**Compact dry vacuum pump: product brief**

**Who and why**
- Laboratories and tool builders pump down load locks, instruments and turbopump forelines. Oil vapour from a wet pump spoils their work, and the pump has to fit under a bench or in a tool bay.

**Volume**
- 300 a year.

**Performance**
- 500 L/min, exhausting to atmosphere.
- Below 5 Pa with the inlet shut.
- Air, nitrogen, argon and water vapour; no oil in the gas path.
- Damp loads must not leave water in the pump.
- After a stop, room air must not run back into the foreline.

**Duty**
- Continuous, in rooms at 15 to 35 °C.
- 17,500 hours (two years) between services.

**Size and handling**
- Within 220 wide, 620 deep and 460 mm high, with a DN 25 KF tee (42 mm legs), its blank flange and clamps on the inlet.
- 45 kg at most.
- One person rolls it over a flat floor.
- It can be lifted by one hook from above, at twice its own weight.

**Connections**
- Inlet and outlet: ISO 2861 DN 25 KF, facing up. Either survives a 200 N pull in any direction, as when someone hauls the pump by it.
- Mains: 100–115 V single-phase, or 200–240 V single- or three-phase, 50/60 Hz; 800 W at most.
- Remote control: 15-pin D-sub socket (IEC 60807-3).

**Safety**
- IP20: fingers reach nothing live or moving.
- A host tool's interlock, or an overheated pump, stops the motor even if the controller's software hangs.

**Design reasoning**

**Twenty thousand to one, without oil**

From atmosphere to 5 Pa is a ratio of 20,000, and nothing in the gas may be lubricated. A scroll pump would do it, but its tip seals rub for 17,500 hours and shed dust towards the load lock. I choose a Roots pump, whose rotors never touch. Three stages would each have to hold a ratio of 27, which is a lot to ask of warm running gaps. Five stages need 7.2 each, so I take five.

The rotors have three lobes, are 60 mm across and stand on 44 mm centres. The first chamber is 52 mm wide. It sweeps a little over 0.12 L a turn, so 5,000 rpm gives just over 600 L/min before leakage. The later chambers are 32, 20, 14 and 10 mm wide, since the gas shrinks on its way.

That narrowing causes trouble at the start of a pump-down. With atmosphere at the inlet, 52/10 would squeeze the gas to about 5 bar and stall a small motor. A ball valve therefore vents the second stage's outlet into the silencer until the pressure there has fallen.

**Fitting it under the bench**

The housing is 166 mm wide over its flanges and the motor 114 mm. Side by side they need 280 mm, and I have 220. In line, motor, block and gear case take about 415 mm of the 620. Most of the electrics go on a bridge over the motor, under a hood 348 mm high. Behind it the deck drops to 290 mm, because the tee and its clamps add 102 mm to the port face at 315 mm. A deck at hood height would lift the tee and its clamps to 475 mm and break the 460 mm limit.

**Keeping 0.1 mm when everything is hot**

The tip gap is 0.11 mm and the lobes clear each other by 0.14 mm. Each shaft is fixed at the gear end and floats at the motor end on a wave spring. If the rotors run 50 K hotter than the housing, the first lobe's front face, 222 mm from the fixed bearing, moves 222 × 50 × 11.5e-6 = 0.13 mm. Its front gap is therefore 0.20 mm, and the gaps fall to 0.11 mm at the last stage. The rear gaps open with heat, so 0.08 mm is enough.

This also settles the material. An aluminium housing would save weight, but 80 K up it outgrows an iron rotor by about 0.16 mm over the 170 mm to the first partition, twice that rear gap. Housing and side plates are grey iron and the rotors ductile iron, which grow alike.

I split the housing along the shafts' plane. Stacked stages would need ten separate rotors keyed in phase, while a split housing takes two one-piece rotors. Split carbon rings float on the shafts in the partitions. At 300 a year, sand casting with cores suits these pieces: the passages between stages curl round the chambers, where no cutter reaches. It asks for draft and rounded corners. The chambers are then milled, and the rotors' flanks are finished and probed on a five-axis machine.

Two equal gears, module 1 with 44 teeth, keep the rotors in step. The drive gear is keyed. The driven gear turns freely while the lobes are set midway in their play, and a taper bush then locks it, as no keyway could be placed that closely.

**Oil on one side, vacuum on the other**

The gears need oil, 26 mL of PFPE. At that end each shaft has an oil seal and a gas seal back to back, and what weeps between them drops into a plugged catch hole.

At the motor end, a shaft seal to atmosphere would be one more leak at 5,000 rpm. Instead the motor's rotor runs in the vacuum inside a turned PEEK can with a 1.5 mm wall. A metal can would heat up in the 250 Hz field. The motor gives 600 W, which is 1.15 N m.

**Heat, water and the way out**

One rear fan draws air in through the side panels and along the housing's fins, under two sheet shrouds. An estimated 130 m³/h carries 720 W away at a rise of 17 K.

Exhaust passes a welded stainless silencer and lifts a 16 mm rubber ball, which falls shut at a stop. A needle valve admits air before the last stage, so that vapour leaves before it condenses. What does condense in the silencer collects below its 10.5 mm standpipe and is drained through the left panel.

**Sheet, turned parts and bought units**

The tray is 2.5 mm steel and the covers 1 mm, laser-cut, folded and powder-coated; this volume justifies no press tools. Ports, valves and lifting parts are turned. I buy the inverter, supply, filter, fan, bearings, seals, carbon rings, magnets, casters and KF fittings.

The interlock and a 130 °C thermostat on the block sit in series with the controller in the inverter's run contact. The thermostat opens it without software, the interlock only without the bridge named below.

For lifting, a post stands on the housing, so the covers carry nothing. An eye bolt's ring would foul the inlet flange, so an adapter raises it 4 mm above that flange. The adapter is stowed on the fan's bulkhead, behind the right panel.

**Order of assembly**

Rotors and carbon rings go into the lower housing, and the upper half closes it. Side plates, seals and shimmed bearings follow, then the gears and their timing, the gear cover and the motor. Shrouds, silencer and ports complete the block. It goes onto the tray after the filter, fuses and fan; then come the bridge with the other electrics, the front panel and the covers.

**Check against the brief**

- 500 L/min: about 580 net by a leakage estimate; to be tested.
- Below 5 Pa: about 2 Pa estimated, and sensitive to the gaps; to be tested.
- No oil in the gas path: to be tested. Nothing in the chambers is oiled, but the gear case breathes through a mist filter into the exhaust, behind the last stage, and the greased front bearings breathe through a filter to the inlet side.
- Gases: met for air and nitrogen, which attack neither iron nor FKM. Argon heats more when squeezed and carries less heat off the rotors, so their growth in it must be worked out and tested. Water vapour would rust bare iron chambers and passages if the pump is left damp, so they and the motor side plate's inner face carry 0.01 mm of nickel, from a bath without current that also coats the cored passages. The chambers are milled larger by the layer. How long it keeps rust off is to be tested.
- Damp loads: to be tested. The user must run on with the needle valve open, then drain the plugs.
- Backflow: not met. The ball shuts out room air, with its tightness to be tested. The third of a litre in the silencer can still run back, so a second ball valve must go between the last stage and the silencer. The needle valve must be shut before a stop. In a power cut nobody does that, so a spring-closed solenoid valve must shut its air inlet whenever the motor stops. Still to be worked out are a valve that bears the heat there, its place under the deck, its switch on the control board and the 24 V supply, which may have to grow.
- 15 to 35 °C, continuous: I estimate the block at 100 °C in a 35 °C room at full load; to be tested.
- 17,500 hours: to be tested, once the life of the bearings, their grease and the rubbing shaft seals has been worked out.
- Size: met, at 194 × 556 × 417 mm of 220 × 620 × 460, or 198 wide with the casters swung out.
- Mass: met, 38 kg of 45.
- Rolling: met, on four swivel casters for 25 kg each; three alone bear 75 kg. They have no brakes, so two must become braked ones.
- One-hook lift: not yet shown, and only with the tee taken off. Twice the weight is 750 N, and the pump hangs 11° askew, so the adapter's 11 mm neck sees 750 × sin 11° × 62.5 mm = 9 N m, about 70 MPa in bending. Its M8 stud is only 6 mm thick at the relief, where the same 9 N m would make 420 MPa, past normalised C45's yield. Only preload keeps it from bending, so a tightening torque must be worked out and put on the lift label.
- 200 N on a port: to be tested. The inlet pipe sees only about 22 MPa, but in the worst slanted pull silencer lugs 5 mm thick would reach some 200 MPa, roughly where they start to yield. They are therefore 8 mm thick, for 200 × 5/8 = 125 MPa at most. The pump itself tips at about 70 N sideways. Nothing of 45 kg and 220 mm width could stand loose against 200 N there: 441 N × 110 / 315 = 154 N. A label behind the ports therefore forbids hauling it sideways, and in a bay it must be bolted down by its caster rails, with the casters off. Whether the label will do under a bench must still be asked of the buyer.
- KF ports, mains and D-sub: met. The flanges have ISO 2861's 40 mm rim, the socket is a DA-15, and the inverter takes 100–240 V on one phase or three, with 7.5 A at most through 10 A fuses.
- 800 W: rated 720 W; to be tested.
- IP20: met. The widest opening in the covers is the 10 mm oil peephole, under the test finger's 12 mm.
- Stop without software: not met as delivered. The thermostat always acts, but the interlock only once a switch on the control board is opened. Until then it bridges the interlock, so that the front key works alone. That bridge must become a plug in the remote socket, which makes way for the host's cable. Still to be worked out are the board's circuit without the switch, and what feeds the interlock's optocoupler when no host does. The inverter stays live until the mains plug is pulled, and its capacitors for minutes after that, so a cover may come off only after the wait that its manual gives.

The tightest spot is lobe to lobe. With every tolerance at its limit and the rotors 50 K hot, an estimated 0.01 mm remains. Each rotor must therefore be probed and corrected in its holding. A wider gap would spare that work and cost ultimate pressure.

I have yet to draw four changes in this list into the model that follows, the solenoid valve, the second ball valve, the braked casters and the plug in the remote socket, and all hold up its release.

design.py (build123d, millimetres) builds the pieces and their assembly, and ends with product, the parts list, where each made piece names the folder of its shop programs. Its other words: bodies: what moves as one, the first standing still; joins: how the copies of a body hold; joints: a tree, each at 0 in the pose drawn; holds_by: the pair that keeps a setting, or hand, or load; stops: copies that meet at the end of a range; couples: gears, screws, belts and cables; order: each copy with the way it comes from, and how far; show: about six seconds of the product at work; in_place: wound, tied or threaded where it sits; yearly: how many are made in a year; spec: the ratings, loads, sizes and flows of such a product; drives: what moves each axis; tools: tool points with their payload; harnesses: wires and cables with their ends, holds and runs, cut to length; fills: oil, gas, sand, potting or vacuum in a vessel, not drawn; tolerances: datums, sizes and fits that matter, by piece. Part 1 of 6:

FILE: design.py
"""Compact air-cooled dry vacuum pump: five Roots stages, 500 L/min at 5000 rpm, 720 W, 38 kg."""

from functools import cache
from itertools import accumulate
from math import acos, cos, hypot, pi, radians, sin, sqrt, tan

from build123d import *


UP, DOWN, FRONT, BACK, RIGHT, LEFT = (0, 0, 1), (0, 0, -1), (0, -1, 0), (0, 1, 0), (1, 0, 0), (-1, 0, 0)
ABOVE, BELOW = (Align.CENTER, Align.CENTER, Align.MIN), (Align.CENTER, Align.CENTER, Align.MAX)
BOTH = (1, -1)
PITCH, CLEARANCE = {3: 0.5, 4: 0.7, 5: 0.8, 6: 1, 8: 1.25, 10: 1.5}, {3: 3.4, 4: 4.5, 5: 5.5, 6: 6.6}
CLINCH_HOLE, STANDOFF_D, CUP_WASHER_T = 5.4, 4.2, 0.8
SPRING_D, SPRING_T = {3: 5.6, 4: 7, 5: 8.8, 6: 9.9}, {3: 1, 4: 1.2, 5: 1.6, 6: 1.6}  # DIN 7980 spring washers
RING_CORD, RING_DEPTH, RING_ROOM, RING_LAND = 2, 1.5, 5.2, 1.3  # O-rings: cord, groove depth, groove width on the diameter, inner land


def polar(r, degrees):
    return r * cos(radians(degrees)), r * sin(radians(degrees))


def corners(size, centre=(0, 0)):
    return [(centre[0] + a * size[0] / 2, centre[1] + b * size[1] / 2) for a in BOTH for b in BOTH]


# ---- Cabinet
WIDTH, TOP_Z, DECK_Z, TRAY_Z, TRAY_H = 180, 348, 290, 66, 21
DEPTH, HOOD_L, SEAM_Y, SEAM_GAP = 540, 190, 30, 0.5  # lengths from the front face
SKIN, SKIN_R, CORNER_R, RETURN = 1, 1, 6, 16
TRAY_W, TRAY_T, TRAY_R = 178, 2.5, 2
INSIDE_X = WIDTH / 2 - SKIN
FLAT_X = INSIDE_X - SKIN - SKIN_R
PANEL_Z = TRAY_Z + 0.3
SCREW_IN, SILL_Z, SILL_H, SILL_SPAN, SILL_X = 9, 74, 14, 119, -20
APRON_SCREWS = [(s * 79.5, 177.5) for s in BOTH]
FRONT_SCREWS = APRON_SCREWS + [(SILL_X + s * SILL_SPAN / 2, SILL_Z) for s in BOTH]
REAR_SCREWS = [(s * SILL_SPAN / 2, SILL_Z) for s in BOTH]
SIDE_SILL_Y = 360
SIDE_ON_FRONT = [(SCREW_IN, 120), (SCREW_IN, 290)]  # side panel screws as y, z
SIDE_ON_COVER = [(60, TOP_Z - SCREW_IN), (160, TOP_Z - SCREW_IN), (280, DECK_Z - SCREW_IN), (DEPTH - 30, DECK_Z - SCREW_IN), (DEPTH - SCREW_IN, 120)]
SIDE_ON_CHASSIS = [(110, SILL_Z)]
SIDE_SCREWS = SIDE_ON_FRONT + SIDE_ON_COVER + SIDE_ON_CHASSIS + [(SIDE_SILL_Y + s * SILL_SPAN / 2, SILL_Z) for s in BOTH]
VENT_FIELDS, VENT_SLOT, VENT_GRID = [(105, 148), (105, 276)], (36, 5), (42, 10, 3, 9)  # air intakes
GRILLE_RADII, GRILLE_SLOT, GRILLE_SPOKE = range(16, 65, 8), 5.5, 4  # air outlet
SERVICE_HOLE, PIPE_HOLE = 30, 25  # over the oil filler and under the drains; round the ballast valve and the drain pipe

# ---- Casters
CASTER_X, CASTER_IN, CASTER_HOLES = 71, 28, (16, 30)
WHEEL_D, WHEEL_W, TRAIL, AXLE_D = 30, 12, 13, 4
FORK_R, FORK_W, FORK_T = 12, 16.5, 1.6
CASTER_H, RAIL_IN, RAIL_W, RAIL_L = TRAY_Z - TRAY_H, 30.5, 52, 172
RAIL_HOLES = [p for s in BOTH for p in corners(CASTER_HOLES, (s * CASTER_X, CASTER_IN - RAIL_IN))]
CASTERS = [(s * CASTER_X, y) for y in (CASTER_IN, DEPTH - CASTER_IN) for s in BOTH]

# ---- Front panel, as x, z
KEYS_Z, SOCKETS_Z, PLATES_X = 295.5, 90.5, 26.5
FILM = 0.25
OVERLAY, RATING_PLATE, RATING_Z = (83, 31), (82, 58.5), 250.5
WINDOW_X, WINDOW = 6.5, (31, 15)
LAMPS = [(29.5, KEYS_Z + s * 6) for s in BOTH]
KEYS, KEY_D, KEY_STROKE = [(43.5, KEYS_Z), (58.5, KEYS_Z)], 10, 0.3
REMOTE_X, JACK_PITCH = 24.5, 33.3  # D-sub DA-15, IEC 60807-3
POWER_X, POWER_FLANGE, POWER_FLANGE_T, POWER_HOLES, POWER_PIN_R = 64.5, 32, 2.2, 26, 5  # round four-pin inlet, shell 20
REMOTE_LABEL_Z, VOLTAGE_LABEL_Z, HAZARD_LABEL_Z = 118, 121, 136
PCB, STANDOFF_H, DIGITS, DIGIT_PITCH = 1.6, 10, 4, 7.5
DISPLAY_BOARD, DISPLAY_HOLES, DISPLAY_BOARD_Z, DISPLAY_PLUG, BOARD_CORNER_R = (84, 58), (75, 49), 283.5, (23, 262.5), 2

# ---- Deck, as x, y
PORT_Y, INLET_X, OUTLET_X, PORT_Z, PORT_SEAT_Z = 224, 50, -60, 315, 282
KF_D, KF_RECESS, KF_RECESS_H, KF_RIM, KF_TAPER, KF_NECK, KF_WEB = 40, 26.2, 2.5, 3, 15, 27, 3.9  # both ports hold the sizes of ISO 2861 DN 25 KF
PORT_D, PORT_BORE, PORT_THREAD, PORT_PITCH, PORT_SHANK, PORT_COLLAR, PORT_CONE = 36, 21, 28, 1.5, 12, 17, 4.5
PORT_SOCKET, PORT_CORE = PORT_SHANK + 3, PORT_SHANK + 6  # depths of the thread and of its core hole
PORT_FLATS = (34, 3, 19)  # spanner flats: across, from, to; 5 of them stand over the grommet
GROMMET_D, GROMMET_HOLE = 56, 45
LIFT, PLUG_HOLE = (16, 233), 12
TEE_LEG, TEE_BRANCH_D, TEE_BORE, TEE_SEAM_AT, TEE_SEAM = 42, 25.4, 22, 26, (2, 0.4)  # weld beads as width, height
CLAMP_ANGLES, CLAMP_R, CLAMP_PIN, CLAMP_BOLT_R = (150, 225), 25, (26, 7), 29  # under and on top of the tee
BLANK_T = 5
LIFT_LABEL, PORT_LABELS, HOOD_LABEL, HAUL_LABEL = (18.5, 254.5), [(54, 264), (-61, 264)], (-52, 166), (-5, 284)

# ---- Pump block; lengths run back from the housing's front face
# The first stage sweeps 0.12 L a turn, 600 L/min gross and 580 net. The tips run at 16 m/s and 2 MPa, and a shaft first whirls near 28000 rpm.
# With the inlet shut, what leaks back through the warm gaps and the neck rings holds the stages' inlets at 2 Pa, 100 Pa, 2.5, 15 and 48 kPa, and takes 275 W.
# The rotors run 25 K over the housing. At twice that, and after their 0.01 of nickel, the gaps keep:
#   tips, 0.11 less 0.02 of growth, 0.01 of bending and 0.046 of positions, run-out and the play of dowels and bearings (root sum of squares): 0.02;
#   front faces, less 0.13 (first stage) to 0.04 (last) of growth from the fixed bearing, both bands in full and 0.01 of shimming: 0.02 or so;
#   rear faces, which open with heat, less the same bands and shimming: 0.03 when cold;
#   necks, 0.2 less 0.007 of growth, 0.01 of bending and 0.1 of positions and play, all in full: 0.07;
#   lobe to lobe, 0.14 less both flanks' bands and 0.08 from the rotors' places, all in full: 0.01, and 0.03 as the bands scatter.
#     Those places are 0.026 of growth and 0.02 of bearing positions between the centres, and at the pitch circle half the backlash, 0.015 of pitch error and 0.02 of timing.
# The housings and the motor side plate are drawn with their 0.01 of nickel on: chambers, neck bores and ring grooves are milled larger by it.
# The housings' joint and end faces, and all dowel holes, bearing seats and threads, are masked.
AXIS_Z, BLOCK_Y = 152, 190
CENTRES, ROTOR_D, BORE_D, LOBES, LOBE_R, NECK_D = 44, 60, 60.08, 3, 11, 24
AXIS_X = CENTRES / 2
LOBE_RELIEF, NECK_GAP, FRONT_GAPS, REAR_GAP = 0.07, 0.2, (0.2, 0.17, 0.14, 0.12, 0.11), 0.08  # the relief comes off the true profile all round
STAGE_WIDTHS, PARTITION, END_WALL = (52, 32, 20, 14, 10), 10, 32
STAGES = [(end - PARTITION - w, end - PARTITION) for w, end in zip(STAGE_WIDTHS, accumulate(w + PARTITION for w in STAGE_WIDTHS))]
LOBE_SPANS = [(a + gap, b - REAR_GAP) for (a, b), gap in zip(STAGES, FRONT_GAPS)]
BLOCK_L = STAGES[-1][1] + END_WALL
PARTITIONS = [b + PARTITION / 2 for _, b in STAGES[:-1]]
# In each partition a split carbon ring floats on each neck, 0.03 a side clear of the nickel when cold and 0.02 when warm; the gas presses it on its groove's front flank.
NECK_RING_BORE, NECK_RING_D, NECK_RING_W, NECK_RING_LUG, GARTER_D = 23.68, 32, 5, (3, 2), 1.5  # the lug: reach, height
NECK_GROOVE_D, NECK_GROOVE_W, LUG_SLOT, LUG_SLOT_DEPTH = 34, 5.1, (10, 6), 2.5
PASSAGE_RADII, PASSAGE_START, PASSAGE_KNEE, PASSAGE_CORNER_R, GAS_PORT_W, GAS_PORT_DEPTH = (35, 44), 22, 22, 2.5, 24, 39
GAS_PORTS = [(max(a, PASSAGE_START) + 0.5, b - 0.5) for a, b in STAGES]  # they stay off the partitions' running faces
# Gas from a stage's outlet passage refills each pocket before it opens and softens the pulse; the gaps count on no cooling from it. 155 degrees of wall lie between these ports and the inlet.
RETURN_PORTS, RETURN_PORT_D, RETURN_PORT_ANGLE = [sum(stage) / 2 for stage in STAGES[2:]], 5, 50
SHELL_R, END_R, END_T, END_RAMP, SPLIT_X, SPLIT_T = 49, 54, 14, 25, 83, 12
FIN_PITCH, FIN_COUNT, FIN_H, FIN_T, BOSS_GAP, PAD_Z = 13, 10, 14, 4, 6, 66
DRAFT, CAST_R, EDGE_R = 1.5, 2, 1.5
SPLIT_BOLT_X = 76
SPLIT_BOLTS = [(s * SPLIT_BOLT_X, 21.5 + 35 * i) for s in BOTH for i in range(5)]
SPLIT_DOWELS, DOWEL_DEPTH = [(-SPLIT_BOLT_X, 40), (SPLIT_BOLT_X, 179)], 10
DOWEL_D, DOWEL_PRESS_D, DOWEL_SLIP_D = 6, 5.99, 6.02  # the dowels are pressed into the lower housing, and slip into its neighbours
# Zones of the side plates' holes, the housings' dowel holes, the chambers, the bores for the necks, and the rotors' lobes and necks.
PLATE_POSITION, HOUSING_POSITION, CHAMBER_POSITION, TROUGH_POSITION, TIP_POSITION = 0.02, 0.03, 0.04, 0.1, 0.02
FLANK_BAND = 0.016  # plus or minus, all round the lobes' profile, form and index together, from the journals
PARTITION_BAND, LOBE_BAND, POCKET_BAND = 0.02, 0.01, 0.03  # plus or minus, on their faces and on the fixed bearings' floors
SEAL_R, SEAL_CORD, SEAL_GROOVE, SEAL_DEPTH, CORD_X, CORD_BEND, BOLT_R = 35, 2.5, 3.2, 1.9, 69.5, 6, 44
CORD_GROOVE, GAS_PORT_R, INLET_DEPTH, SPOT_D, SPOT_DEPTH = 2.5, 4.2, 33, 12, 2
PLATE_BOLTS = [(0, s * BOLT_R) for s in BOTH] + [(a * (AXIS_X + BOLT_R * cos(radians(60))), b * BOLT_R * sin(radians(60))) for a in BOTH for b in BOTH]
COVER_BOLTS = [(s * (AXIS_X + BOLT_R * cos(radians(a))), BOLT_R * sin(radians(a))) for s in BOTH for a in (80, 0, -80)]
PLATE_DOWELS = [(s * (AXIS_X + BOLT_R * cos(radians(30))), -BOLT_R * sin(radians(30))) for s in BOTH]
INLET_BOSS, LIFT_BOSS = (INLET_X, PORT_Y - BLOCK_Y), (LIFT[0], LIFT[1] - BLOCK_Y)
EXHAUST_BOSS, EXHAUST_Z, SPIGOT_D, SPIGOT_L = (OUTLET_X, 179), 50, 16, 11
RELIEF_BOSS, RELIEF_BORE, RELIEF_PORT = (OUTLET_X, 109), 22, (10, 33)  # over the passage from stage two to three; its port as size, depth
EXHAUST_BORE, EXHAUST_BOSS_D, RELIEF_BOSS_D, SOCKET_LEAD_IN = 12, 28, 32, 1.5
BALLAST_BOSS, SENSOR_BOSSES, LUG_BOSSES = (0, sum(STAGES[-1]) / 2), [(s * 19, 179) for s in BOTH], [(-19, 62), (-19, 134)]
POST_D, LIFT_Z, GALLERY_PLUG_Z, INLET_BOSS_D, BALLAST_BOSS_D, SMALL_BOSS_D = 20, 72, 58, 40, 22, 12
UPPER_BOSSES = [(INLET_BOSS, INLET_BOSS_D, PAD_Z), (LIFT_BOSS, POST_D, LIFT_Z), (BALLAST_BOSS, BALLAST_BOSS_D, PAD_Z), *[(p, SMALL_BOSS_D, PAD_Z) for p in SENSOR_BOSSES + LUG_BOSSES],
                (EXHAUST_BOSS, EXHAUST_BOSS_D, EXHAUST_Z), (RELIEF_BOSS, RELIEF_BOSS_D, EXHAUST_Z)]  # place, size, height
LOWER_BOSSES = [(BALLAST_BOSS, BALLAST_BOSS_D, GALLERY_PLUG_Z + SPOT_DEPTH)]  # drains the exhaust gallery, under the last stage
FOOT_X, FOOT_W, MOUNT_H, MOUNT_STUD = 56, 26, 20, 18
FOOT_DROP = AXIS_Z - TRAY_Z - MOUNT_H

# ---- Shaft ends; lengths run outward from the housing's end faces
PLATE_T, PLATE_GRIP, COVER_GRIP = 32, 25, 8
JOURNAL_D, BEARING_D, BEARING_W, SEAT_D = 17, 35, 10, 14  # bearing 6003
SNUG, TIGHT, SLIDING = 0.005, 0.01, -0.03  # journals k5, gear seats m5, the motor's seat f7; of a C3 bearing's mean 0.018 of play the fit takes 0.007 and heat 0.005
UNDERCUT_AT, UNDERCUT_W, UNDERCUT_D = 30.5, 2, 15.4  # behind the M17 x 1 threads of the locknuts
CENTRE_D, CENTRE_PILOT, SHAFT_TAP = 7, (2.5, 7), (5, 11)  # DIN 332 centre holes; holes as size, depth
PLATE_TAP, RETAINER_TAP, FOOT_TAP, PLATE_SINK_D, COVER_SPOT_D = (5, 12), (4, 9), (6, MOUNT_STUD + 2), 11, 10
AIR_POCKET, AIR_POCKET_AT, AIR_POCKET_FLOOR, AIR_POCKET_R = (28, 13), 15.5, 27, 4  # over each shaft, and at the motor under it too
SLEEVE_D, SLEEVE_BORE, PULLER_REBATE, LIP_SEAL_D, LIP_SEAL_W, GAS_SEAL_W = 22, 16.99, (19.5, 1.5), 32, 7, 6
# The room between them is shut off from the sump: what weeps past the oil seal falls into a plugged catch hole of 1.5 mL.
SLEEVE_AT, GAS_SEAL_FLOOR, LIP_SEAL_AT, DEFLECTOR_AT, SHOULDER_AT = 2, 7.5, 10.5, 18.5, 40
CATCH_AT, CATCH_DROP, CATCH_DEPTH, WEEP_D = (GAS_SEAL_FLOOR + LIP_SEAL_AT) / 2, 52, 30, 4
SHIM, NIP = 0.7, 0.2  # the shims are chosen under the springs' load on slip-fit setting bearings; the fixed bearings stand proud by the nip, 0.05 at the least
RETAINER_AT = PLATE_T + NIP
FIXED_AT = RETAINER_AT - BEARING_W
FLOATING_AT = FIXED_AT - SHIM
FLOATING_FLOOR = FLOATING_AT - 1
WAVE_H, RETAINER_T, WASHER_T, NECK_HOLE, LEAD_IN = 3, 3, 3, 24.5, 0.5
DRAINS, DRAIN_SLOT, DRAIN_AT = [(s * AXIS_X, -16) for s in BOTH], (6, 5), LIP_SEAL_AT + LIP_SEAL_W + 0.5
RETAINER_BORE, OIL_FUNNEL = 30.5, (6, 22)  # the funnel's width at the bearing and at its mouth
PLATE_JACKS, JACK_TAP = [(s * (AXIS_X + BOLT_R * cos(radians(15))), s * BOLT_R * sin(radians(15))) for s in BOTH], (6, 12)
BREATHER, BREATHER_D, BREATHER_FILTER, BREATHER_SEAT, BREATHER_CHANNEL = (0, 15), 4, (6, 6), (5.99, 6.5), (30, 2)  # the channel's length and depth
CASE_VENT = (-50, 6)  # as the cabinet's x, and height over the shafts: the gear case breathes into the exhaust riser, behind the last stage
VENT_WAY, VENT_DEPTH = [EXHAUST_BOSS, (CASE_VENT[0], BLOCK_L - 11), (CASE_VENT[0], BLOCK_L + 6)], CASE_VENT[1] + BREATHER_D / 2
RETAINER_SCREWS = [(x, s * 16.5) for x in (-38.5, 0, 38.5) for s in BOTH]
MODULE, TEETH, BACKLASH, GEAR_W, GEAR_AT = 1, 44, 0.06, 12, 42
GEAR_HUB, GEAR_HUB_D, GEAR_PILOT_D, SPLASH_T = 1.5, 24, 14.05, 1.2
SPLASH_AT = GEAR_AT + GEAR_W + GEAR_HUB
TAPER_AT, TAPER_D, TAPER = 2, 18, 1 / 5  # the driven gear's taper bore: its floor, its small end and its rise
BUSH_AT, BUSH_NECK, BUSH_L, BUSH_D, BUSH_SLIT, BUSH_SCREW_R, BUSH_DRAW = 3, 16, 20, 40, 1, 15.5, 0.15
KEY_W, GEAR_KEY, MOTOR_KEY = 5, (48, 10), (85, 25)  # DIN 6885 keys: middle, length
KEY_FLOOR, KEY_ROOF, KEYWAY_R, KEY_CHAMFER = SEAT_D / 2 - 3, SEAT_D / 2 + 2.3, 0.5, 0.3
KEYWAYS = [(-MOTOR_KEY[0], MOTOR_KEY[1]), (BLOCK_L + GEAR_KEY[0], GEAR_KEY[1])]
BUSH_SCREWS, BUSH_JACKS = [polar(BUSH_SCREW_R, a) for a in (0, 120, 240)], [(0, s * BUSH_SCREW_R) for s in BOTH]
COVER_H, COVER_WALL, OIL_ROOM_R, OIL_PORT_AT, OIL_PLUG_R, GLASS_X, GLASS_DROP = 42, 5, 31, 23, 42, 62, 20
PLUG_THREAD, PLUG_DEPTH, GLASS_THREAD, GLASS_DEPTH, GLASS_REACH = (10, 1), 14, (16, 1.5), 11, 30  # threads as size, pitch
DRAIN_TAP, GALLERY_DRILLED = 10, GALLERY_PLUG_Z - PASSAGE_RADII[1] + 3  # depths behind the condensate plugs
OIL_SPOT_DS, OIL_BOSSES = (16, 16, 25), [(10, 14), (10, 14), (12, 32)]  # bosses as radius, length
OIL_Y, EXHAUST_Y = BLOCK_Y + BLOCK_L + PLATE_T + OIL_PORT_AT, BLOCK_Y + EXHAUST_BOSS[1]
TRAY_DRAINS = [(0, OIL_Y), (0, BLOCK_Y + BALLAST_BOSS[1])]
MOUNTS = [(s * FOOT_X, y) for y in (BLOCK_Y - PLATE_T / 2, BLOCK_Y + BLOCK_L + PLATE_T / 2) for s in BOTH]

# ---- Canned motor
# Six poles and nine slots: 250 Hz at 5000 rpm. 0.35 mWb a pole in 270 turns a phase give 91 V, so 2.2 A give 600 W and 1.15 N m; the copper loses 33 W.
ADAPTER_T, MOTOR_SQUARE, MOTOR_CORNER_R, MOTOR_HOLES, MOTOR_TAP = 16, 96, 9, 78, (5, 10)
NUT_ROOM_D, NUT_ROOM_H, SPRING_SEAT_H = 30, SHOULDER_AT - PLATE_T + 2, WAVE_H - SHIM + NIP
CASING_AT, CASING_L, CASING_R, CASING_DRAFT, GLAND_RIB_W, LID_BOSS_D = PLATE_T + ADAPTER_T, 86, 45, 1, 20, 10
CASING_FLANGE_R, MOTOR_FIN_R, MOTOR_FIN_T, MOTOR_FINS = 57, 54, 3.5, (18, 32, 60, 74, 88, 102, 150)  # degrees to either side; none stands over a screw
STATOR_AT, STATOR_D, STATOR_BORE, STACK_L, LAMINATION = 71, 80, 42.5, 45, 0.5
SLOTS, TOOTH_W, TOOTH_SPAN, SLOT_MOUTH, SLOT_R = 9, 6, (22.5, 34.5), 2.5, 0.5
LINER_T, LINER_LIP, INSULATOR_T, INSULATOR_RADII = 0.25, 3.8, 3, (21.5, 38)
SEPARATOR_W, SEPARATOR_R, SEPARATOR_LAP = 1.5, 36, 3  # 3 of creepage from wire to core: along its lap on the liner's lips, and over the end insulators
COIL_TURNS, COIL_WIRE, COIL_GAP, LACING_RADII, LACING_H = 90, 0.67, 2, (30.5, 37.5), 7  # the gap is the winding needle's lane
PHASE_VOLTS, PHASE_AMPS, RPM = 91, 2.2, 5000
SWITCH_SIZE, SWITCH_R = (10, 6, 3), 30  # the thermal switch, on the laced ring between two coils
POLES, HUB_FLATS, HUB_NOSE_D, HUB_COLLAR = 6, 25.8, 25, 3
# With a flat at the top of its band, 0.008 of nickel and a magnet 0.05 over size, the two glue lines keep 0.2 together.
BOND_LINE, GLUE_LINE, FLAT_BAND = 0.1, 0.2, 0.04  # epoxy under and over the magnets; plus or minus, on the flats
MAGNET_T, MAGNET_W, MAGNET_CROWN_R, SLEEVE_WALL, SLEEVE_LIP = 5, 14, 15, 0.8, (31, 1)  # the lip: bore, thickness
MAGNET_D = HUB_FLATS + 2 * (BOND_LINE + MAGNET_T)
MAGNET_L, MOTOR_ROTOR_D = STACK_L - 1.5, MAGNET_D + 2 * (GLUE_LINE + SLEEVE_WALL)
CAN_D, CAN_WALL, CAN_L, CAN_FLANGE_D, CAN_FLANGE_T, CAN_SINK, CAN_RING, CAN_END = 42, 1.5, 83.5, 58, 4, 1.5, 46, 3
LID_T, LID_SCREW_R, LID_TAP, GLAND_AT, GLAND_R, GLAND_THREAD, GLAND_SPOT_D = 2.5, 46, (4, 9), 75, 50.5, (12, 1.5), 18
SHRINK_FIT, WINDING_ROOM_D, CAN_HOLE = 0.1, 77, 44
STATOR_SCREW, STATOR_SCREW_AT = (5, 12), 34  # it locks the stator when the hot casing has grown out of the shrink fit
MOTOR_EARTH_AT, MOTOR_EARTH_R, MOTOR_EARTH_TAP = 50, 51.5, (4, 7.5)
LID_SCREWS = [polar(LID_SCREW_R, a) for a in (0, 120, 240)]

# ---- Silencer and valves
SILENCER_D, SILENCER_WALL, SILENCER_Y, SILENCER_L = 50.8, 1.5, 198, 190
LUG_T, LUG_WIDTHS, LUG_END = 8, (30, 18), 9  # widest at the screw; 200 N on the outlet bend them to 125 MPa at most
PAD_TOP = AXIS_Z + PAD_Z
SILENCER_Z = PAD_TOP + LUG_T + SILENCER_D / 2
DISC_D, BAFFLES_AT, CHOKE_D, CHOKE_L = SILENCER_D - 2 * SILENCER_WALL - 0.2, (58, 82), 16, 132
CHOKE_WALL, CHOKE_HOLES, SPIGOT_BORE, SPIGOT_GROOVE_AT = 1, {8: (70, 95), 4: (10, 19)}, 10, 3
PLUG_RING_AT = SPIGOT_GROOVE_AT + RING_ROOM / 4
# Spigot and relief valve stand 10.5 over the silencer's floor, which holds 45 mL of condensate for its drain before any can run back.
SILENCER_FLOOR, STANDPIPE_Z = SILENCER_Z - SILENCER_D / 2 + SILENCER_WALL, 238
DRAIN_Y, DRAIN_Z, DRAIN_PIPE_D, DRAIN_PIPE_L, DRAIN_NECK_D, DRAIN_NECK_SEAT, DRAIN_PORT_D = 212, 211, 18, 42, 12, 6, 8
DRAIN_REACH = WIDTH / 2 + 2 + OUTLET_X  # from the neck to the pipe's mouth, outside the left panel
DRAIN_NECK_L, DRAIN_NECK_HOLE = SILENCER_FLOOR - DRAIN_Z - DRAIN_NECK_SEAT, DRAIN_NECK_D + 0.1
VALVE_Z, VALVE_BORE, VALVE_HOLE, BALL_D, STOP_D, STOP_T = 247, 12, PORT_D + 0.1, 16, 23, 1.5
FLUTES, FLUTE_D, FLUTE_SPAN, VALVE_THROAT = [(9, 0), (0, 9), (-9, 0), (0, -9)], 8, (6, PORT_SEAT_Z - VALVE_Z - PORT_CORE), 3
BALL_Z = VALVE_Z + VALVE_THROAT - VALVE_BORE / 2 + BALL_D / sqrt(2)
BALL_LIFT = PORT_SEAT_Z - PORT_SHANK - BALL_Z - BALL_D / 2
# At full inlet pressure the five stages would reach 5 bar and ask 2.4 N m; venting the second to the silencer keeps them to 2.5 bar and 1 N m.
RELIEF_Z, RELIEF_L, RELIEF_BALL_D, RELIEF_SEAT_D, RELIEF_THROAT = AXIS_Z + EXHAUST_Z - SPIGOT_L, 44, 12, 8, 28
RELIEF_FLUTES, RELIEF_FLUTE_D, RELIEF_FLUTE_AT, RELIEF_MOUTH = [polar(6.5, 60 * i) for i in range(6)], 4, RELIEF_THROAT + 3, (17.5, 2)
CUP_D, CUP_HOLE, CUP_H, CUP_ROOF = 27, 27.1, 19, 2
CUP_Z = STANDPIPE_Z - CUP_H
RELIEF_BALL_Z = RELIEF_Z + RELIEF_THROAT - RELIEF_SEAT_D / 2 + RELIEF_BALL_D / sqrt(2)
RELIEF_LIFT, RELIEF_Y = CUP_Z + CUP_H - CUP_ROOF - RELIEF_BALL_Z - RELIEF_BALL_D / 2, BLOCK_Y + RELIEF_BOSS[1]
MESH_PITCH, MESH_WIRE = 2, 0.4
BALLAST = (BALLAST_BOSS[0], BLOCK_Y + BALLAST_BOSS[1])
BALLAST_D, BALLAST_H, BALLAST_SEAT, BALLAST_AIR, BALLAST_STOP, BALLAST_TURNS = 18, 76, 46, 51, 64, 3
BALLAST_STUD, NEEDLE_THREAD = (10, 1, 13), (10, 1, 10)  # size, pitch, length
BALLAST_BORE, ORIFICE_D, ORIFICE_L, NEEDLE_RING_AT, COLLAR_GAP = 5, 3, 6, 10, 2
NEEDLE_BORE, NEEDLE_BORE_L, NEEDLE_LEAD_ANGLE = 7, 15, 20  # the O-ring clears the thread and the stop's hole, and enters its bore by a cone
NEEDLE_COLLAR, KNOB_SPIGOT, KNOB_D, KNOB_H, KNOB_SKIRT = (10, 2), (6, 9), 24, 18, 5  # collar and spigot as size, length
KNOB_AT = BALLAST_H - BALLAST_SEAT + COLLAR_GAP + NEEDLE_COLLAR[1]
PIPE_FLATS, POST_FLATS, BALLAST_FLATS = (34, 20, 36), (17, 25, 40), (16, BALLAST_AIR - 8, BALLAST_AIR + 8)
POST_FOOT, POST_TOP, POST_RECESS, EYE_TAP, BALLAST_TAPS = AXIS_Z + LIFT_Z, DECK_Z - SKIN - 1, (15, 3), (8, 20), [(5, BALLAST_AIR), (3, BALLAST_STOP)]
LIFT_STUD, LIFT_TAP, LIFT_DRILLED, LUG_TAP, SENSOR_TAP, BALLAST_SOCKET = (10, 30), (10, 17.5), 20, (5, 12), (4, 8), BALLAST_STUD[2] + 2
EYE_D, EYE_BORE, EYE_COLLAR, EYE_SHANK = 36, 20, (20, 6), 13  # eye bolt DIN 580 M8
STALK_STUD, STALK_NECK, STALK_H, STALK_FLATS = (8, 1.25, 14), (11, 10), 34, (17, 16, 28)  # the lifting adapter; its neck as size, length
EYE_STOWED = (66, 260)  # as x, z, on the fan's bulkhead

# ---- Cooling and electrics
# Two shrouds lie 1.5 over the fins, and a sealed ring of baffles shuts the way round them: the fan's 130 m3/h, at 125 Pa, run along the fins at 8 m/s, and the block sheds about 7.3 W/K.
# In a room at 40 C the block reaches 92 C with the inlet shut, and 105 C at the full 600 W, when the pumped gas carries off 3 W/K more.
DUCT_Y, DUCT_TOP, DUCT_CHEEK, FAN_Z, FAN_SIZE, FAN_T, FAN_HOLES, FAN_BORE = DEPTH - 48, 284, 15, 160, 120, 38, 105, 116
FAN_RPM, FAN_AMPS = 5200, 0.8
DUCT_SCREWS, DUCT_BUSH = [(s * 70, DUCT_Y - 14) for s in BOTH], (30, 84)
SHROUD_W, SHROUD_FLAT, SHROUD_Z, SHROUD_SLOPE, SHROUD_R, SKIRT_Z = 141, 82, 65.5, 40, 2, 17.5  # outside, from the shafts
UPPER_SHROUD_SPAN, LOWER_SHROUD_SPAN, SHROUD_TAB, SHROUD_TABS_AT, SHROUD_CLEAR = (34, 162), (22, 178), (82, 12), (71, 144), 3  # a tab: reach, width
SHROUD_SCREWS = [(s * 77, y) for s in BOTH for y in SHROUD_TABS_AT]
SPONGE_W, SPONGE_T, BAFFLE_GAP, BAFFLE_CLEAR = 10, 5, 3.5, 1.5  # the baffles' edges press the sponge strips down to the gap
BAFFLE_Y, BAFFLE_W = 274, 2 * (INSIDE_X - BAFFLE_GAP)
SPONGE_Y, SIDE_SPONGE_Z, SIDE_SPONGE_L = BAFFLE_Y - SKIN / 2, (TRAY_Z + DECK_Z - RETURN) / 2, DECK_Z - RETURN - TRAY_Z - 2
FAN_LEAD_X, FAN_LEAD_BUSH, SENSOR_LEAD_BUSH = 60, (68, 83), (-8, 232)  # the baffles' grommets as x, z
SHELF_Z, LEG_Y, LEG_WINDOW, CHASSIS_END, APRON_Z = 226, 26, (116, 116), 184, 169
CHASSIS_SCREWS = [(s * 80, y) for s in BOTH for y in (72, 150)]
SHELF_BUSHES, BUSH_HOLE = [(x, 17) for x in (-66, -30, 61)], 19  # for motor, mains and signals
INVERTER, INVERTER_SIZE, INVERTER_HOLES, SINK_H, SINK_FOOT, LOCK_WASHER_T = (-46, 116), (68, 128, 104), (56, 118), 36, 3, 1
SUPPLY, SUPPLY_SIZE, SUPPLY_HOLES, SUPPLY_HEAD_HOLE = (45, 150), (78, 51, 28), 55, 8
SUPPLY_PLATE, SUPPLY_PLATE_SIZE, SUPPLY_PLATE_SCREWS = (37.5, 144.5), (93, 63), [(45, 119), (-3, 168)]
CONTROL, CONTROL_BOARD, CONTROL_HOLES = (43, 76), (84, 76), (75, 67)
FILTER, FILTER_SIZE, FILTER_HOLES = (-40, 103), (42, 44, 30), 52
FUSES, FUSE_BLOCK_L, FUSE_PITCH, FUSE_CLIPS, FUSE_UP = (-28, 42), 36, 14, 26, 10
EARTH_STUDS = [(60, 84), (12, 75), (-64.5, 64), (-45, DEPTH - 33), *[(s * 74, 200) for s in BOTH]]  # on the tray: for the incoming earth, the filter and the four covers
COVER_STUDS = [(SCREW_IN, 150), (DEPTH - SCREW_IN, 150)]  # as y, z, on the left returns of front panel and top cover
SIDE_STUD, EYELET_T = (200, 102), 0.8
TRAY_TIES = [(DUCT_BUSH[0], DUCT_Y - 37), (FAN_LEAD_X, 352), (FAN_LEAD_X, 240), (DUCT_BUSH[0], 120)]
LEG_TIES, APRON_TIE_Z, PANEL_TIE_Z = [(37, 115), (37, 195)], 185, 125
FILTER_TIE, INVERTER_TIE, SUPPLY_TIE, SADDLE_H = (4, -3), (-28, 12), (28, 12), 5
CLIP_REACH, CLIP_BORE, CLIP_T = 11, 3, 1.2
TERMINAL_W, TERMINAL_H, LINES, PHASES = 10, 12, ["L1", "L2", "L3"], ["U", "V", "W"]

# ---- The control board's plugs: each net from pin 1 on, with the colour of its wire
SUPPLY_NETS = {"+24V_IN": "red", "GND": "black"}
PANEL_NETS = {"+5V": "red", "GND": "black", "START_KEY": "grey", "RESET_KEY": "blue", "RUN_LAMP": "green", "ALARM_LAMP": "orange", "LOAD": "violet", "DATA": "white", "CLOCK": "yellow"}
FAN_NETS = {"+24V": "red", "FAN_RETURN": "black", "TACHO": "yellow"}
SENSOR_NETS, CUTOUT_NETS = {"NTC": "white", "GND": "black"}, {"CUTOUT_IN": "violet", "CUTOUT_OUT": "violet"}  # one plug
INVERTER_NETS = {"RUN": "white", "CLEAR": "blue", "GND": "black", "AT_SPEED": "yellow", "TRIP": "orange"}
REMOTE_NETS = {"START": "white", "RESET": "blue", "PERMIT": "yellow", "COMMON": "black", "RUNNING_E": "grey", "RUNNING_C": "green", "ALARM_E": "brown", "ALARM_C": "orange"}

# ---- Screw patterns
CASTER_SCREWS = [p for caster in CASTERS for p in corners(CASTER_HOLES, caster)]
POWER_SCREWS = corners((POWER_HOLES, POWER_HOLES), (POWER_X, SOCKETS_Z))
JACK_POSTS = [(REMOTE_X + s * JACK_PITCH / 2, SOCKETS_Z) for s in BOTH]
DISPLAY_SCREWS = corners(DISPLAY_HOLES, (PLATES_X, DISPLAY_BOARD_Z))
CONTROL_SCREWS = corners(CONTROL_HOLES, CONTROL)
INVERTER_SCREWS = corners(INVERTER_HOLES, INVERTER)
FAN_SCREWS = corners((FAN_HOLES, FAN_HOLES), (0, FAN_Z))
MOTOR_SCREWS = corners((MOTOR_HOLES, MOTOR_HOLES))
SUPPLY_SCREWS = [(SUPPLY[0] + s * SUPPLY_HOLES / 2, SUPPLY[1]) for s in BOTH]
FILTER_SCREWS = [(FILTER[0] + s * FILTER_HOLES / 2, FILTER[1]) for s in BOTH]
FUSE_SCREWS = [(FUSES[0], FUSES[1] + s * FUSE_PITCH / 2) for s in BOTH]
TRAY_NUTS = DUCT_SCREWS + FILTER_SCREWS + FUSE_SCREWS


# ---- Places and features that many pieces share

def facing(way, x=0, y=0, z=0):
    """A place whose own z points that way; on upright faces its y points up."""
    across = {BACK: LEFT, RIGHT: BACK, LEFT: FRONT}.get(way, RIGHT)
    return Location(Plane((x, y, z), x_dir=across, z_dir=way))


def on_front(x, z, y=0):
    return facing(FRONT, x, y, z)


def motor_end(out, x=0, up=0):
    return facing(FRONT, x, BLOCK_Y - out, AXIS_Z + up)


def gear_end(out, x=0, up=0):
    return facing(BACK, x, BLOCK_Y + BLOCK_L + out, AXIS_Z + up)


def outline(plane, *points):
    """A polygon; a third number rounds that corner."""
    with BuildSketch(plane) as sketch:
        Polygon(*[p[:2] for p in points], align=None)
        for u, v, r in (p for p in points if len(p) > 2):
            fillet(sketch.vertices().sort_by_distance((u, v, 0))[0], r)
    return sketch.sketch


def folded(plane, points, t=SKIN, r=SKIN_R):
    """The section of a sheet with bends of inside radius r; the metal lies to the right of the points."""
    ways = [(Vector(b) - Vector(a)).normalized() for a, b in zip(points, points[1:])]
    sides = [Vector(w.Y, -w.X) * t for w in ways]
    near, far = [points[0]], [tuple(Vector(points[0]) + sides[0])[:2]]
    for p, a, b in zip(points[1:], sides, sides[1:]):
        outside = a.cross(b).Z < 0
        near.append((*p, r + t * outside))
        far.append((*tuple(Vector(p) + (a + b) / (1 + a.dot(b) / t ** 2))[:2], r + t * (not outside)))
    return outline(plane, *near, points[-1], tuple(Vector(points[-1]) + sides[-1])[:2], *far[::-1])


def oval(plane, r):
    """The outline at radius r round both shafts."""
    with BuildSketch(plane) as sketch:
        SlotCenterToCenter(CENTRES, 2 * r)
    return sketch.sketch


def turned(*points, mode=Mode.ADD):
    """Revolves a profile of radius and height about z."""
    revolve(outline(Plane.XZ, *points), Axis.Z, mode=mode)


def bore(places, d, depth):
    """Flat-bottomed or through holes, sunk from each place against its z."""
    with Locations(*places):
        Cylinder(d / 2, depth, align=BELOW, mode=Mode.SUBTRACT)


def drill(places, d, depth):
    """Blind holes that end in the drill's point."""
    bore(places, d, depth)
    with Locations(*places), Locations((0, 0, -depth)):
        Cone(0, d / 2, d / 2 / tan(radians(59)), align=BELOW, mode=Mode.SUBTRACT)


def lead_in(places, d, depth=LEAD_IN):
    """A 30 degree chamfer at the mouth of each bore."""
    with Locations(*places):
        Cone(d / 2, d / 2 + depth * tan(radians(30)), depth, align=BELOW, mode=Mode.SUBTRACT)


def tap(places, d, depth, drilled=None):
    """Blind coarse threads, drilled three pitches deeper unless that depth is given."""
    drill(places, round(d - PITCH[d], 1), drilled or depth + 3 * PITCH[d])
    bore(places, d, depth)


def thread(male, d, pitch, start, end):
    """A thread between two points, or two heights on the piece's axis."""
    start, end = ([0, 0, p] if isinstance(p, (int, float)) else list(p) for p in (start, end))
    return {"male": male, "d": d, "pitch": pitch, "from": start, "to": end}


def sharp_edges(part, hollow=False):
    """The edges at which two faces meet at an angle; hollow: only the inside corners."""
    normals = {}
    for face in part.faces():
        for edge in face.edges():
            normals.setdefault(edge, []).append(face.normal_at(edge @ 0.5))
    return [edge for edge, (first, *others) in normals.items()
            if others and first.dot(others[0]) < 0.95 and not (hollow and first.cross(others[0]).dot(edge % 0.5) > 0)]


def spanner_flats(across, z0, z1):
    with Locations(*[(0, s * (across / 2 + 5), z0) for s in BOTH]):
        Box(2 * across, 10, z1 - z0, align=ABOVE, mode=Mode.SUBTRACT)


# ---- Cabinet

def make_tray():
    bend = TRAY_T + TRAY_R
    start = bend + TRAY_T
    with BuildPart() as tray:
        extrude(folded(Plane.YZ, [(0, -TRAY_H), (0, 0), (DEPTH, 0), (DEPTH, -TRAY_H)], TRAY_T, TRAY_R), TRAY_W / 2, both=True)
        fillet(tray.edges().filter_by(Axis.Y).group_by(Axis.Z)[0], 3)
        # The side skirts are folded between reliefs, behind the end skirts
        with Locations(*[(s * TRAY_W / 2, DEPTH / 2) for s in BOTH]):
            Box(2 * bend, DEPTH - 2 * bend, TRAY_T, align=BELOW, mode=Mode.SUBTRACT)
        extrude(folded(Plane.XZ.offset(-start), [(-TRAY_W / 2, -TRAY_H), (-TRAY_W / 2, 0), (TRAY_W / 2, 0), (TRAY_W / 2, -TRAY_H)], TRAY_T, TRAY_R), 2 * start - DEPTH)
        # Holes for the drains, mounts, chassis, duct, filter, fuses and earth studs
        bore(TRAY_DRAINS, SERVICE_HOLE, TRAY_T)
        bore(MOUNTS, 7, TRAY_T)
        bore(CHASSIS_SCREWS, 5, TRAY_T)
        bore(TRAY_NUTS, CLINCH_HOLE, TRAY_T)
        bore(EARTH_STUDS, 4, TRAY_T)
    return tray.part


def make_caster_rail():
    """A channel welded across the underside of the tray"""
    high = TRAY_H - TRAY_T
    with BuildPart() as rail:
        extrude(folded(Plane.YZ, [(RAIL_W / 2, high), (RAIL_W / 2, 0), (-RAIL_W / 2, 0), (-RAIL_W / 2, high)], TRAY_T, TRAY_R), RAIL_L / 2, both=True)
        chamfer(rail.edges().filter_by(Axis.Y).group_by(Axis.Z)[-1], TRAY_R)
        bore([(*p, TRAY_T) for p in RAIL_HOLES], CLINCH_HOLE, TRAY_T)
    return rail.part


def make_sill():
    """An angle spot-welded on the tray; a panel's lower screws go into it"""
    with BuildPart() as sill:
        extrude(folded(Plane.YZ, [(RETURN + 2, 0), (0, 0), (0, SILL_H)]), SILL_SPAN / 2 + 6.5, both=True)
        bore([on_front(s * SILL_SPAN / 2, SILL_Z - TRAY_Z) for s in BOTH], CLINCH_HOLE, SKIN)
    return sill.part


def skin(path):
    """A strip bent along the path of y, z, with a return on both edges of each wall, mitred at the outside corners."""
    extrude(folded(Plane.YZ, path, r=CORNER_R - SKIN), FLAT_X, both=True)
    points = [Vector(0, y, z) for y, z in path]
    ways = [(b - a).normalized() for a, b in zip(points, points[1:])]
    outside = [a.cross(b).X < 0 for a, b in zip(ways, ways[1:])]
    setbacks = [0, *(CORNER_R - SKIN * (not o) for o in outside), 0]
    for a, b, way, start, end in zip(points, points[1:], ways, setbacks, setbacks[1:]):
        section = Plane(a + way * start, x_dir=LEFT, z_dir=way)
        extrude(folded(section, [(-INSIDE_X, -RETURN), (-INSIDE_X, 0), (INSIDE_X, 0), (INSIDE_X, -RETURN)]), (b - a).length - start - end)
    for p, a, b, mitred in zip(points[1:], ways, ways[1:], outside):
        if mitred:
            with Locations(Plane(p + (b - a) * (CORNER_R - 1), x_dir=RIGHT, z_dir=b - a)):
                Box(WIDTH, SEAM_GAP, 2 * RETURN, align=ABOVE, mode=Mode.SUBTRACT)


def side_holes(places):
    bore([facing(RIGHT, WIDTH / 2, y, z) for y, z in places], CLINCH_HOLE, WIDTH)


def stud_hole(y, z):
    """For the earth strap"""
    bore([facing(LEFT, -INSIDE_X, y, z)], 4, SKIN)


def d_shape(plane, wide, high, r):
    """The outline of a D-sub shell, with sides at 10 degrees."""
    lean = high * tan(radians(10))
    return outline(plane, (-wide / 2, high / 2, r), (-wide / 2 + lean, -high / 2, r), (wide / 2 - lean, -high / 2, r), (wide / 2, high / 2, r))


def control_openings(plane, play):
    with BuildSketch(plane) as sketch:
        with Locations((WINDOW_X, KEYS_Z)):
            Rectangle(WINDOW[0] + play, WINDOW[1] + play)
        with Locations(*LAMPS):
            Circle((3 + play) / 2)
        with Locations(*KEYS):
            Circle((KEY_D + play) / 2)
    return sketch.sketch


def make_front_panel():
    with BuildPart() as panel:
        skin([(0, PANEL_Z), (0, TOP_Z), (SEAM_Y, TOP_Z)])
        extrude(control_openings(Plane.XZ, 0.8), -SKIN, mode=Mode.SUBTRACT)
        extrude(d_shape(Plane(on_front(REMOTE_X, SOCKETS_Z)), 28.6, 11.6, 3), -SKIN, mode=Mode.SUBTRACT)
        bore([on_front(POWER_X, SOCKETS_Z)], 22.5, SKIN)
        bore([on_front(*p) for p in POWER_SCREWS + JACK_POSTS], 3.3, SKIN)
        bore([on_front(*p) for p in FRONT_SCREWS], 5, SKIN)
        bore([on_front(*p) for p in DISPLAY_SCREWS], STANDOFF_D, SKIN)  # under the overlay and the rating plate
        side_holes(SIDE_ON_FRONT)
        stud_hole(*COVER_STUDS[0])
    return panel.part


def make_top_cover():
    """Hood, step, deck and back wall in one strip."""
    with BuildPart() as cover:
        skin([(SEAM_Y + SEAM_GAP, TOP_Z), (HOOD_L, TOP_Z), (HOOD_L, DECK_Z), (DEPTH, DECK_Z), (DEPTH, PANEL_Z)])
        bore([(x, PORT_Y, DECK_Z) for x in (INLET_X, OUTLET_X)], GROMMET_HOLE, SKIN)
        bore([(*LIFT, DECK_Z)], PLUG_HOLE, SKIN)
        bore([(*BALLAST, DECK_Z)], PIPE_HOLE, SKIN)
        bore([(0, OIL_Y, DECK_Z)], SERVICE_HOLE, SKIN)
        bore([facing(BACK, x, DEPTH, z) for x, z in REAR_SCREWS], 5, SKIN)
        with BuildSketch(Plane(facing(BACK, 0, DEPTH, FAN_Z))):
            for r in GRILLE_RADII:
                spoke = (GRILLE_SLOT + GRILLE_SPOKE) / r * 180 / pi
                with BuildLine(mode=Mode.PRIVATE):
                    arc = CenterArc((0, 0), r, 45 + spoke / 2, 90 - spoke)
                with PolarLocations(0, 4):
                    SlotArc(arc, GRILLE_SLOT)
        extrude(amount=-SKIN, mode=Mode.SUBTRACT)
        side_holes(SIDE_ON_COVER)
        stud_hole(*COVER_STUDS[1])
    return cover.part

def make_side_panel(peephole=False):
    """Lies flat: its x is the cabinet's y, its y the cabinet's z."""
    with BuildPart() as panel:
        extrude(outline(Plane.XY, (0, PANEL_Z, 1), (DEPTH, PANEL_Z, 1), (DEPTH, DECK_Z, CORNER_R), (HOOD_L, DECK_Z, CORNER_R - SKIN),
                        (HOOD_L, TOP_Z, CORNER_R), (0, TOP_Z, CORNER_R)), SKIN)
        with BuildSketch():
            with Locations(*VENT_FIELDS), GridLocations(*VENT_GRID):
                SlotOverall(*VENT_SLOT)
            with Locations(*SIDE_SCREWS):
                Circle(2.5)
            with Locations(SIDE_STUD):  # for the earth strap
                Circle(2)
            if peephole:  # in line with the oil sight glass
                with Locations((OIL_Y, AXIS_Z - GLASS_DROP)):
                    SlotOverall(22, 10, rotation=90)
            else:  # for the silencer's drain pipe
                with Locations((DRAIN_Y, DRAIN_Z)):
                    Circle(PIPE_HOLE / 2)
        extrude(amount=SKIN, mode=Mode.SUBTRACT)
    return panel.part


def make_left_panel():
    return make_side_panel()


def make_right_panel():
    return make_side_panel(peephole=True)


def make_chassis():
    """A bridge over the motor that carries the electrics; its apron takes the front panel's upper screws"""
    foot = INSIDE_X - RETURN
    with BuildPart() as chassis:
        legs = [(-foot, TRAY_Z), (-INSIDE_X, TRAY_Z), (-INSIDE_X, SHELF_Z), (INSIDE_X, SHELF_Z), (INSIDE_X, TRAY_Z), (foot, TRAY_Z)]
        extrude(folded(Plane.XZ.offset(-LEG_Y), legs), LEG_Y - CHASSIS_END + 4)
        extrude(folded(Plane.YZ, [(SKIN, APRON_Z), (SKIN, SHELF_Z), (CHASSIS_END, SHELF_Z), (CHASSIS_END, SHELF_Z - 10)]), FLAT_X, both=True)
        with BuildSketch(Plane.YZ):
            with Locations(VENT_FIELDS[0]):
                RectangleRounded(*LEG_WINDOW, 8)
        extrude(amount=WIDTH, both=True, mode=Mode.SUBTRACT)
        side_holes(SIDE_ON_CHASSIS)
        bore([on_front(*p, SKIN) for p in APRON_SCREWS], CLINCH_HOLE, SKIN)
        bore([(*p, TRAY_Z + SKIN) for p in CHASSIS_SCREWS] + [(*p, SHELF_Z) for p in INVERTER_SCREWS + SUPPLY_PLATE_SCREWS], CLINCH_HOLE, SKIN)
        bore([(*p, SHELF_Z) for p in CONTROL_SCREWS], STANDOFF_D, SKIN)
        bore([(*p, SHELF_Z) for p in SUPPLY_SCREWS], SUPPLY_HEAD_HOLE, SKIN)
        bore([(*p, SHELF_Z) for p in SHELF_BUSHES], BUSH_HOLE, SKIN)
    return chassis.part


def make_supply_plate():
    """The power supply is screwed to it from below, and comes off the shelf with it from above"""
    with BuildPart() as plate:
        with BuildSketch():
            with Locations(SUPPLY_PLATE):
                RectangleRounded(*SUPPLY_PLATE_SIZE, 3)
        extrude(amount=SKIN)
        bore([(*p, SKIN) for p in SUPPLY_SCREWS], CLEARANCE[3], SKIN)
        bore([(*p, SKIN) for p in SUPPLY_PLATE_SCREWS], CLEARANCE[4], SKIN)
    return plate.part


def make_fan_duct():
    """A bulkhead across the cabinet, so that the fan draws all its air along the pump; the lifting eye is stowed on it"""
    high, half = DUCT_TOP - TRAY_Z, FLAT_X - 1
    with BuildPart() as duct:
        extrude(folded(Plane.YZ, [(SKIN, high), (SKIN, 0), (-20, 0)]), half - SKIN - SKIN_R, both=True)
        extrude(folded(Plane.XY.offset(4), [(-half, -DUCT_CHEEK), (-half, SKIN), (half, SKIN), (half, -DUCT_CHEEK)]), high - 4)
        bore([on_front(0, FAN_Z - TRAY_Z)], FAN_BORE, SKIN)
        bore([on_front(x, z - TRAY_Z) for x, z in FAN_SCREWS], CLINCH_HOLE, SKIN)
        bore([on_front(DUCT_BUSH[0], DUCT_BUSH[1] - TRAY_Z)], BUSH_HOLE, SKIN)
        bore([(x, y - DUCT_Y, SKIN) for x, y in DUCT_SCREWS], 4.5, SKIN)
        bore([on_front(EYE_STOWED[0], EYE_STOWED[1] - TRAY_Z)], STALK_STUD[0] + 0.4, SKIN)
    return duct.part


def shroud_path(out=0, low=SKIRT_Z):
    """The outside of the upper shroud, grown by so much, from one skirt's edge over the top to the other's."""
    flat, side, top = SHROUD_FLAT / 2 + out * tan(radians(SHROUD_SLOPE / 2)), SHROUD_W / 2 + out, SHROUD_Z + out
    right = [(flat, top), (side, top - (side - flat) * tan(radians(SHROUD_SLOPE))), (side, low)]
    return [(-x, z) for x, z in right[::-1]] + right


def fin_shroud(start, end):
    """A hood over the fins of a housing half, on four tabs that are screwed to its flange; it keeps the cooling air between the fins."""
    (reach, wide), foot = SHROUD_TAB, SPLIT_T + SPOT_DEPTH + SKIN
    extrude(folded(Plane.XZ.offset(-end), shroud_path(), r=SHROUD_R), end - start)
    for place in (facing(way, y=y) for way in (FRONT, BACK) for y in SHROUD_TABS_AT):
        extrude(folded(Plane(place), [(-reach, foot), (-SHROUD_W / 2, foot), (-SHROUD_W / 2, SKIRT_Z)], r=SHROUD_R), wide / 2, both=True)
    bore([(*p, foot) for p in SHROUD_SCREWS], 5, SKIN)


def make_upper_shroud():
    """It is cut away round the housing's bosses"""
    slope = Plane((-SHROUD_FLAT / 2, RELIEF_BOSS[1], SHROUD_Z), x_dir=RIGHT).rotated((0, -SHROUD_SLOPE, 0))
    half, near, far = RELIEF_BOSS_D / 2 + SHROUD_CLEAR, -8, -SHROUD_W / 2
    with BuildPart() as shroud:
        fin_shroud(*UPPER_SHROUD_SPAN)
        x, y = LIFT_BOSS[0] - POST_D / 2 - SHROUD_CLEAR, INLET_BOSS[1] + INLET_BOSS_D / 2 + CAST_R + SHROUD_CLEAR
        extrude(outline(Plane.XY, (x, 0), (SPLIT_X, 0), (SPLIT_X, y), (x, y, 8)), SHROUD_Z, mode=Mode.SUBTRACT)
        extrude(outline(slope, (near, -half, 15), (near, half, 15), (far, half), (far, -half)), -RELIEF_BOSS_D, mode=Mode.SUBTRACT)
        bore([(*p, SHROUD_Z) for p in LUG_BOSSES], SMALL_BOSS_D + SHROUD_CLEAR, SKIN)
        bore([(*BALLAST_BOSS, SHROUD_Z)], BALLAST_BOSS_D + SHROUD_CLEAR, SKIN)
    return shroud.part


def make_lower_shroud():
    """Its hole lets the exhaust gallery's plug through"""
    with BuildPart() as shroud:
        fin_shroud(*LOWER_SHROUD_SPAN)
        bore([(*BALLAST_BOSS, SHROUD_Z)], OIL_SPOT_DS[0] + 2, SKIN)
    return shroud.part


def shroud_window(z, side, gap):
    """Cuts a baffle to the upper (1) or lower (-1) shroud; the shafts lie at this height."""
    first, *bends, last = [(side * x, z + side * up) for x, up in shroud_path(gap, 0)]
    extrude(outline(Plane.XZ, first, *[(*p, SHROUD_R + SKIN + gap) for p in bends], last), SKIN, both=True, mode=Mode.SUBTRACT)


def make_air_baffle():
    """Tacked round the silencer, it shuts the cabinet over the upper shroud"""
    low = AXIS_Z + SPLIT_T + SPOT_DEPTH + BAFFLE_CLEAR
    with BuildPart() as baffle:
        with BuildSketch(Plane.XZ):
            with Locations((0, low)):
                RectangleRounded(BAFFLE_W, DECK_Z - SKIN - BAFFLE_GAP - low, 2, align=(Align.CENTER, Align.MIN))
            with Locations((OUTLET_X, SILENCER_Z)):
                Circle(SILENCER_D / 2 + 0.1, mode=Mode.SUBTRACT)
                Rectangle(SILENCER_D, SILENCER_D / 2, align=(Align.MAX, Align.CENTER), mode=Mode.SUBTRACT)
        extrude(amount=SKIN)
        shroud_window(AXIS_Z, 1, BAFFLE_CLEAR)
        bore([on_front(*SENSOR_LEAD_BUSH, -SKIN)], BUSH_HOLE, SKIN)
    return baffle.part


def make_lower_air_baffle():
    """Stands on the tray, and shuts the cabinet under the lower shroud"""
    shafts, wing = AXIS_Z - TRAY_Z, 4
    with BuildPart() as baffle:
        extrude(folded(Plane.YZ, [(0, wing), (0, 0), (-RETURN, 0)]), INSIDE_X - RETURN - BAFFLE_GAP, both=True)
        with Locations((0, -SKIN / 2, wing)):
            Box(BAFFLE_W, SKIN, shafts - SPLIT_T - SPOT_DEPTH - BAFFLE_GAP - wing, align=ABOVE)
        shroud_window(shafts, -1, BAFFLE_GAP)
        bore([facing(BACK, FAN_LEAD_BUSH[0], 0, FAN_LEAD_BUSH[1] - TRAY_Z)], BUSH_HOLE, SKIN)
    return baffle.part


def make_overlay():
    """Its windows for the display, lamps and keys are cut out"""
    with BuildPart() as overlay:
        Box(*OVERLAY, FILM, align=ABOVE)
        extrude(control_openings(Plane((-PLATES_X, -KEYS_Z, 0), x_dir=RIGHT), 0.5), FILM, mode=Mode.SUBTRACT)
    return overlay.part


def label(wide, high, r):
    with BuildPart() as film:
        with BuildSketch():
            RectangleRounded(wide, high, r)
        extrude(amount=FILM)
    return film.part
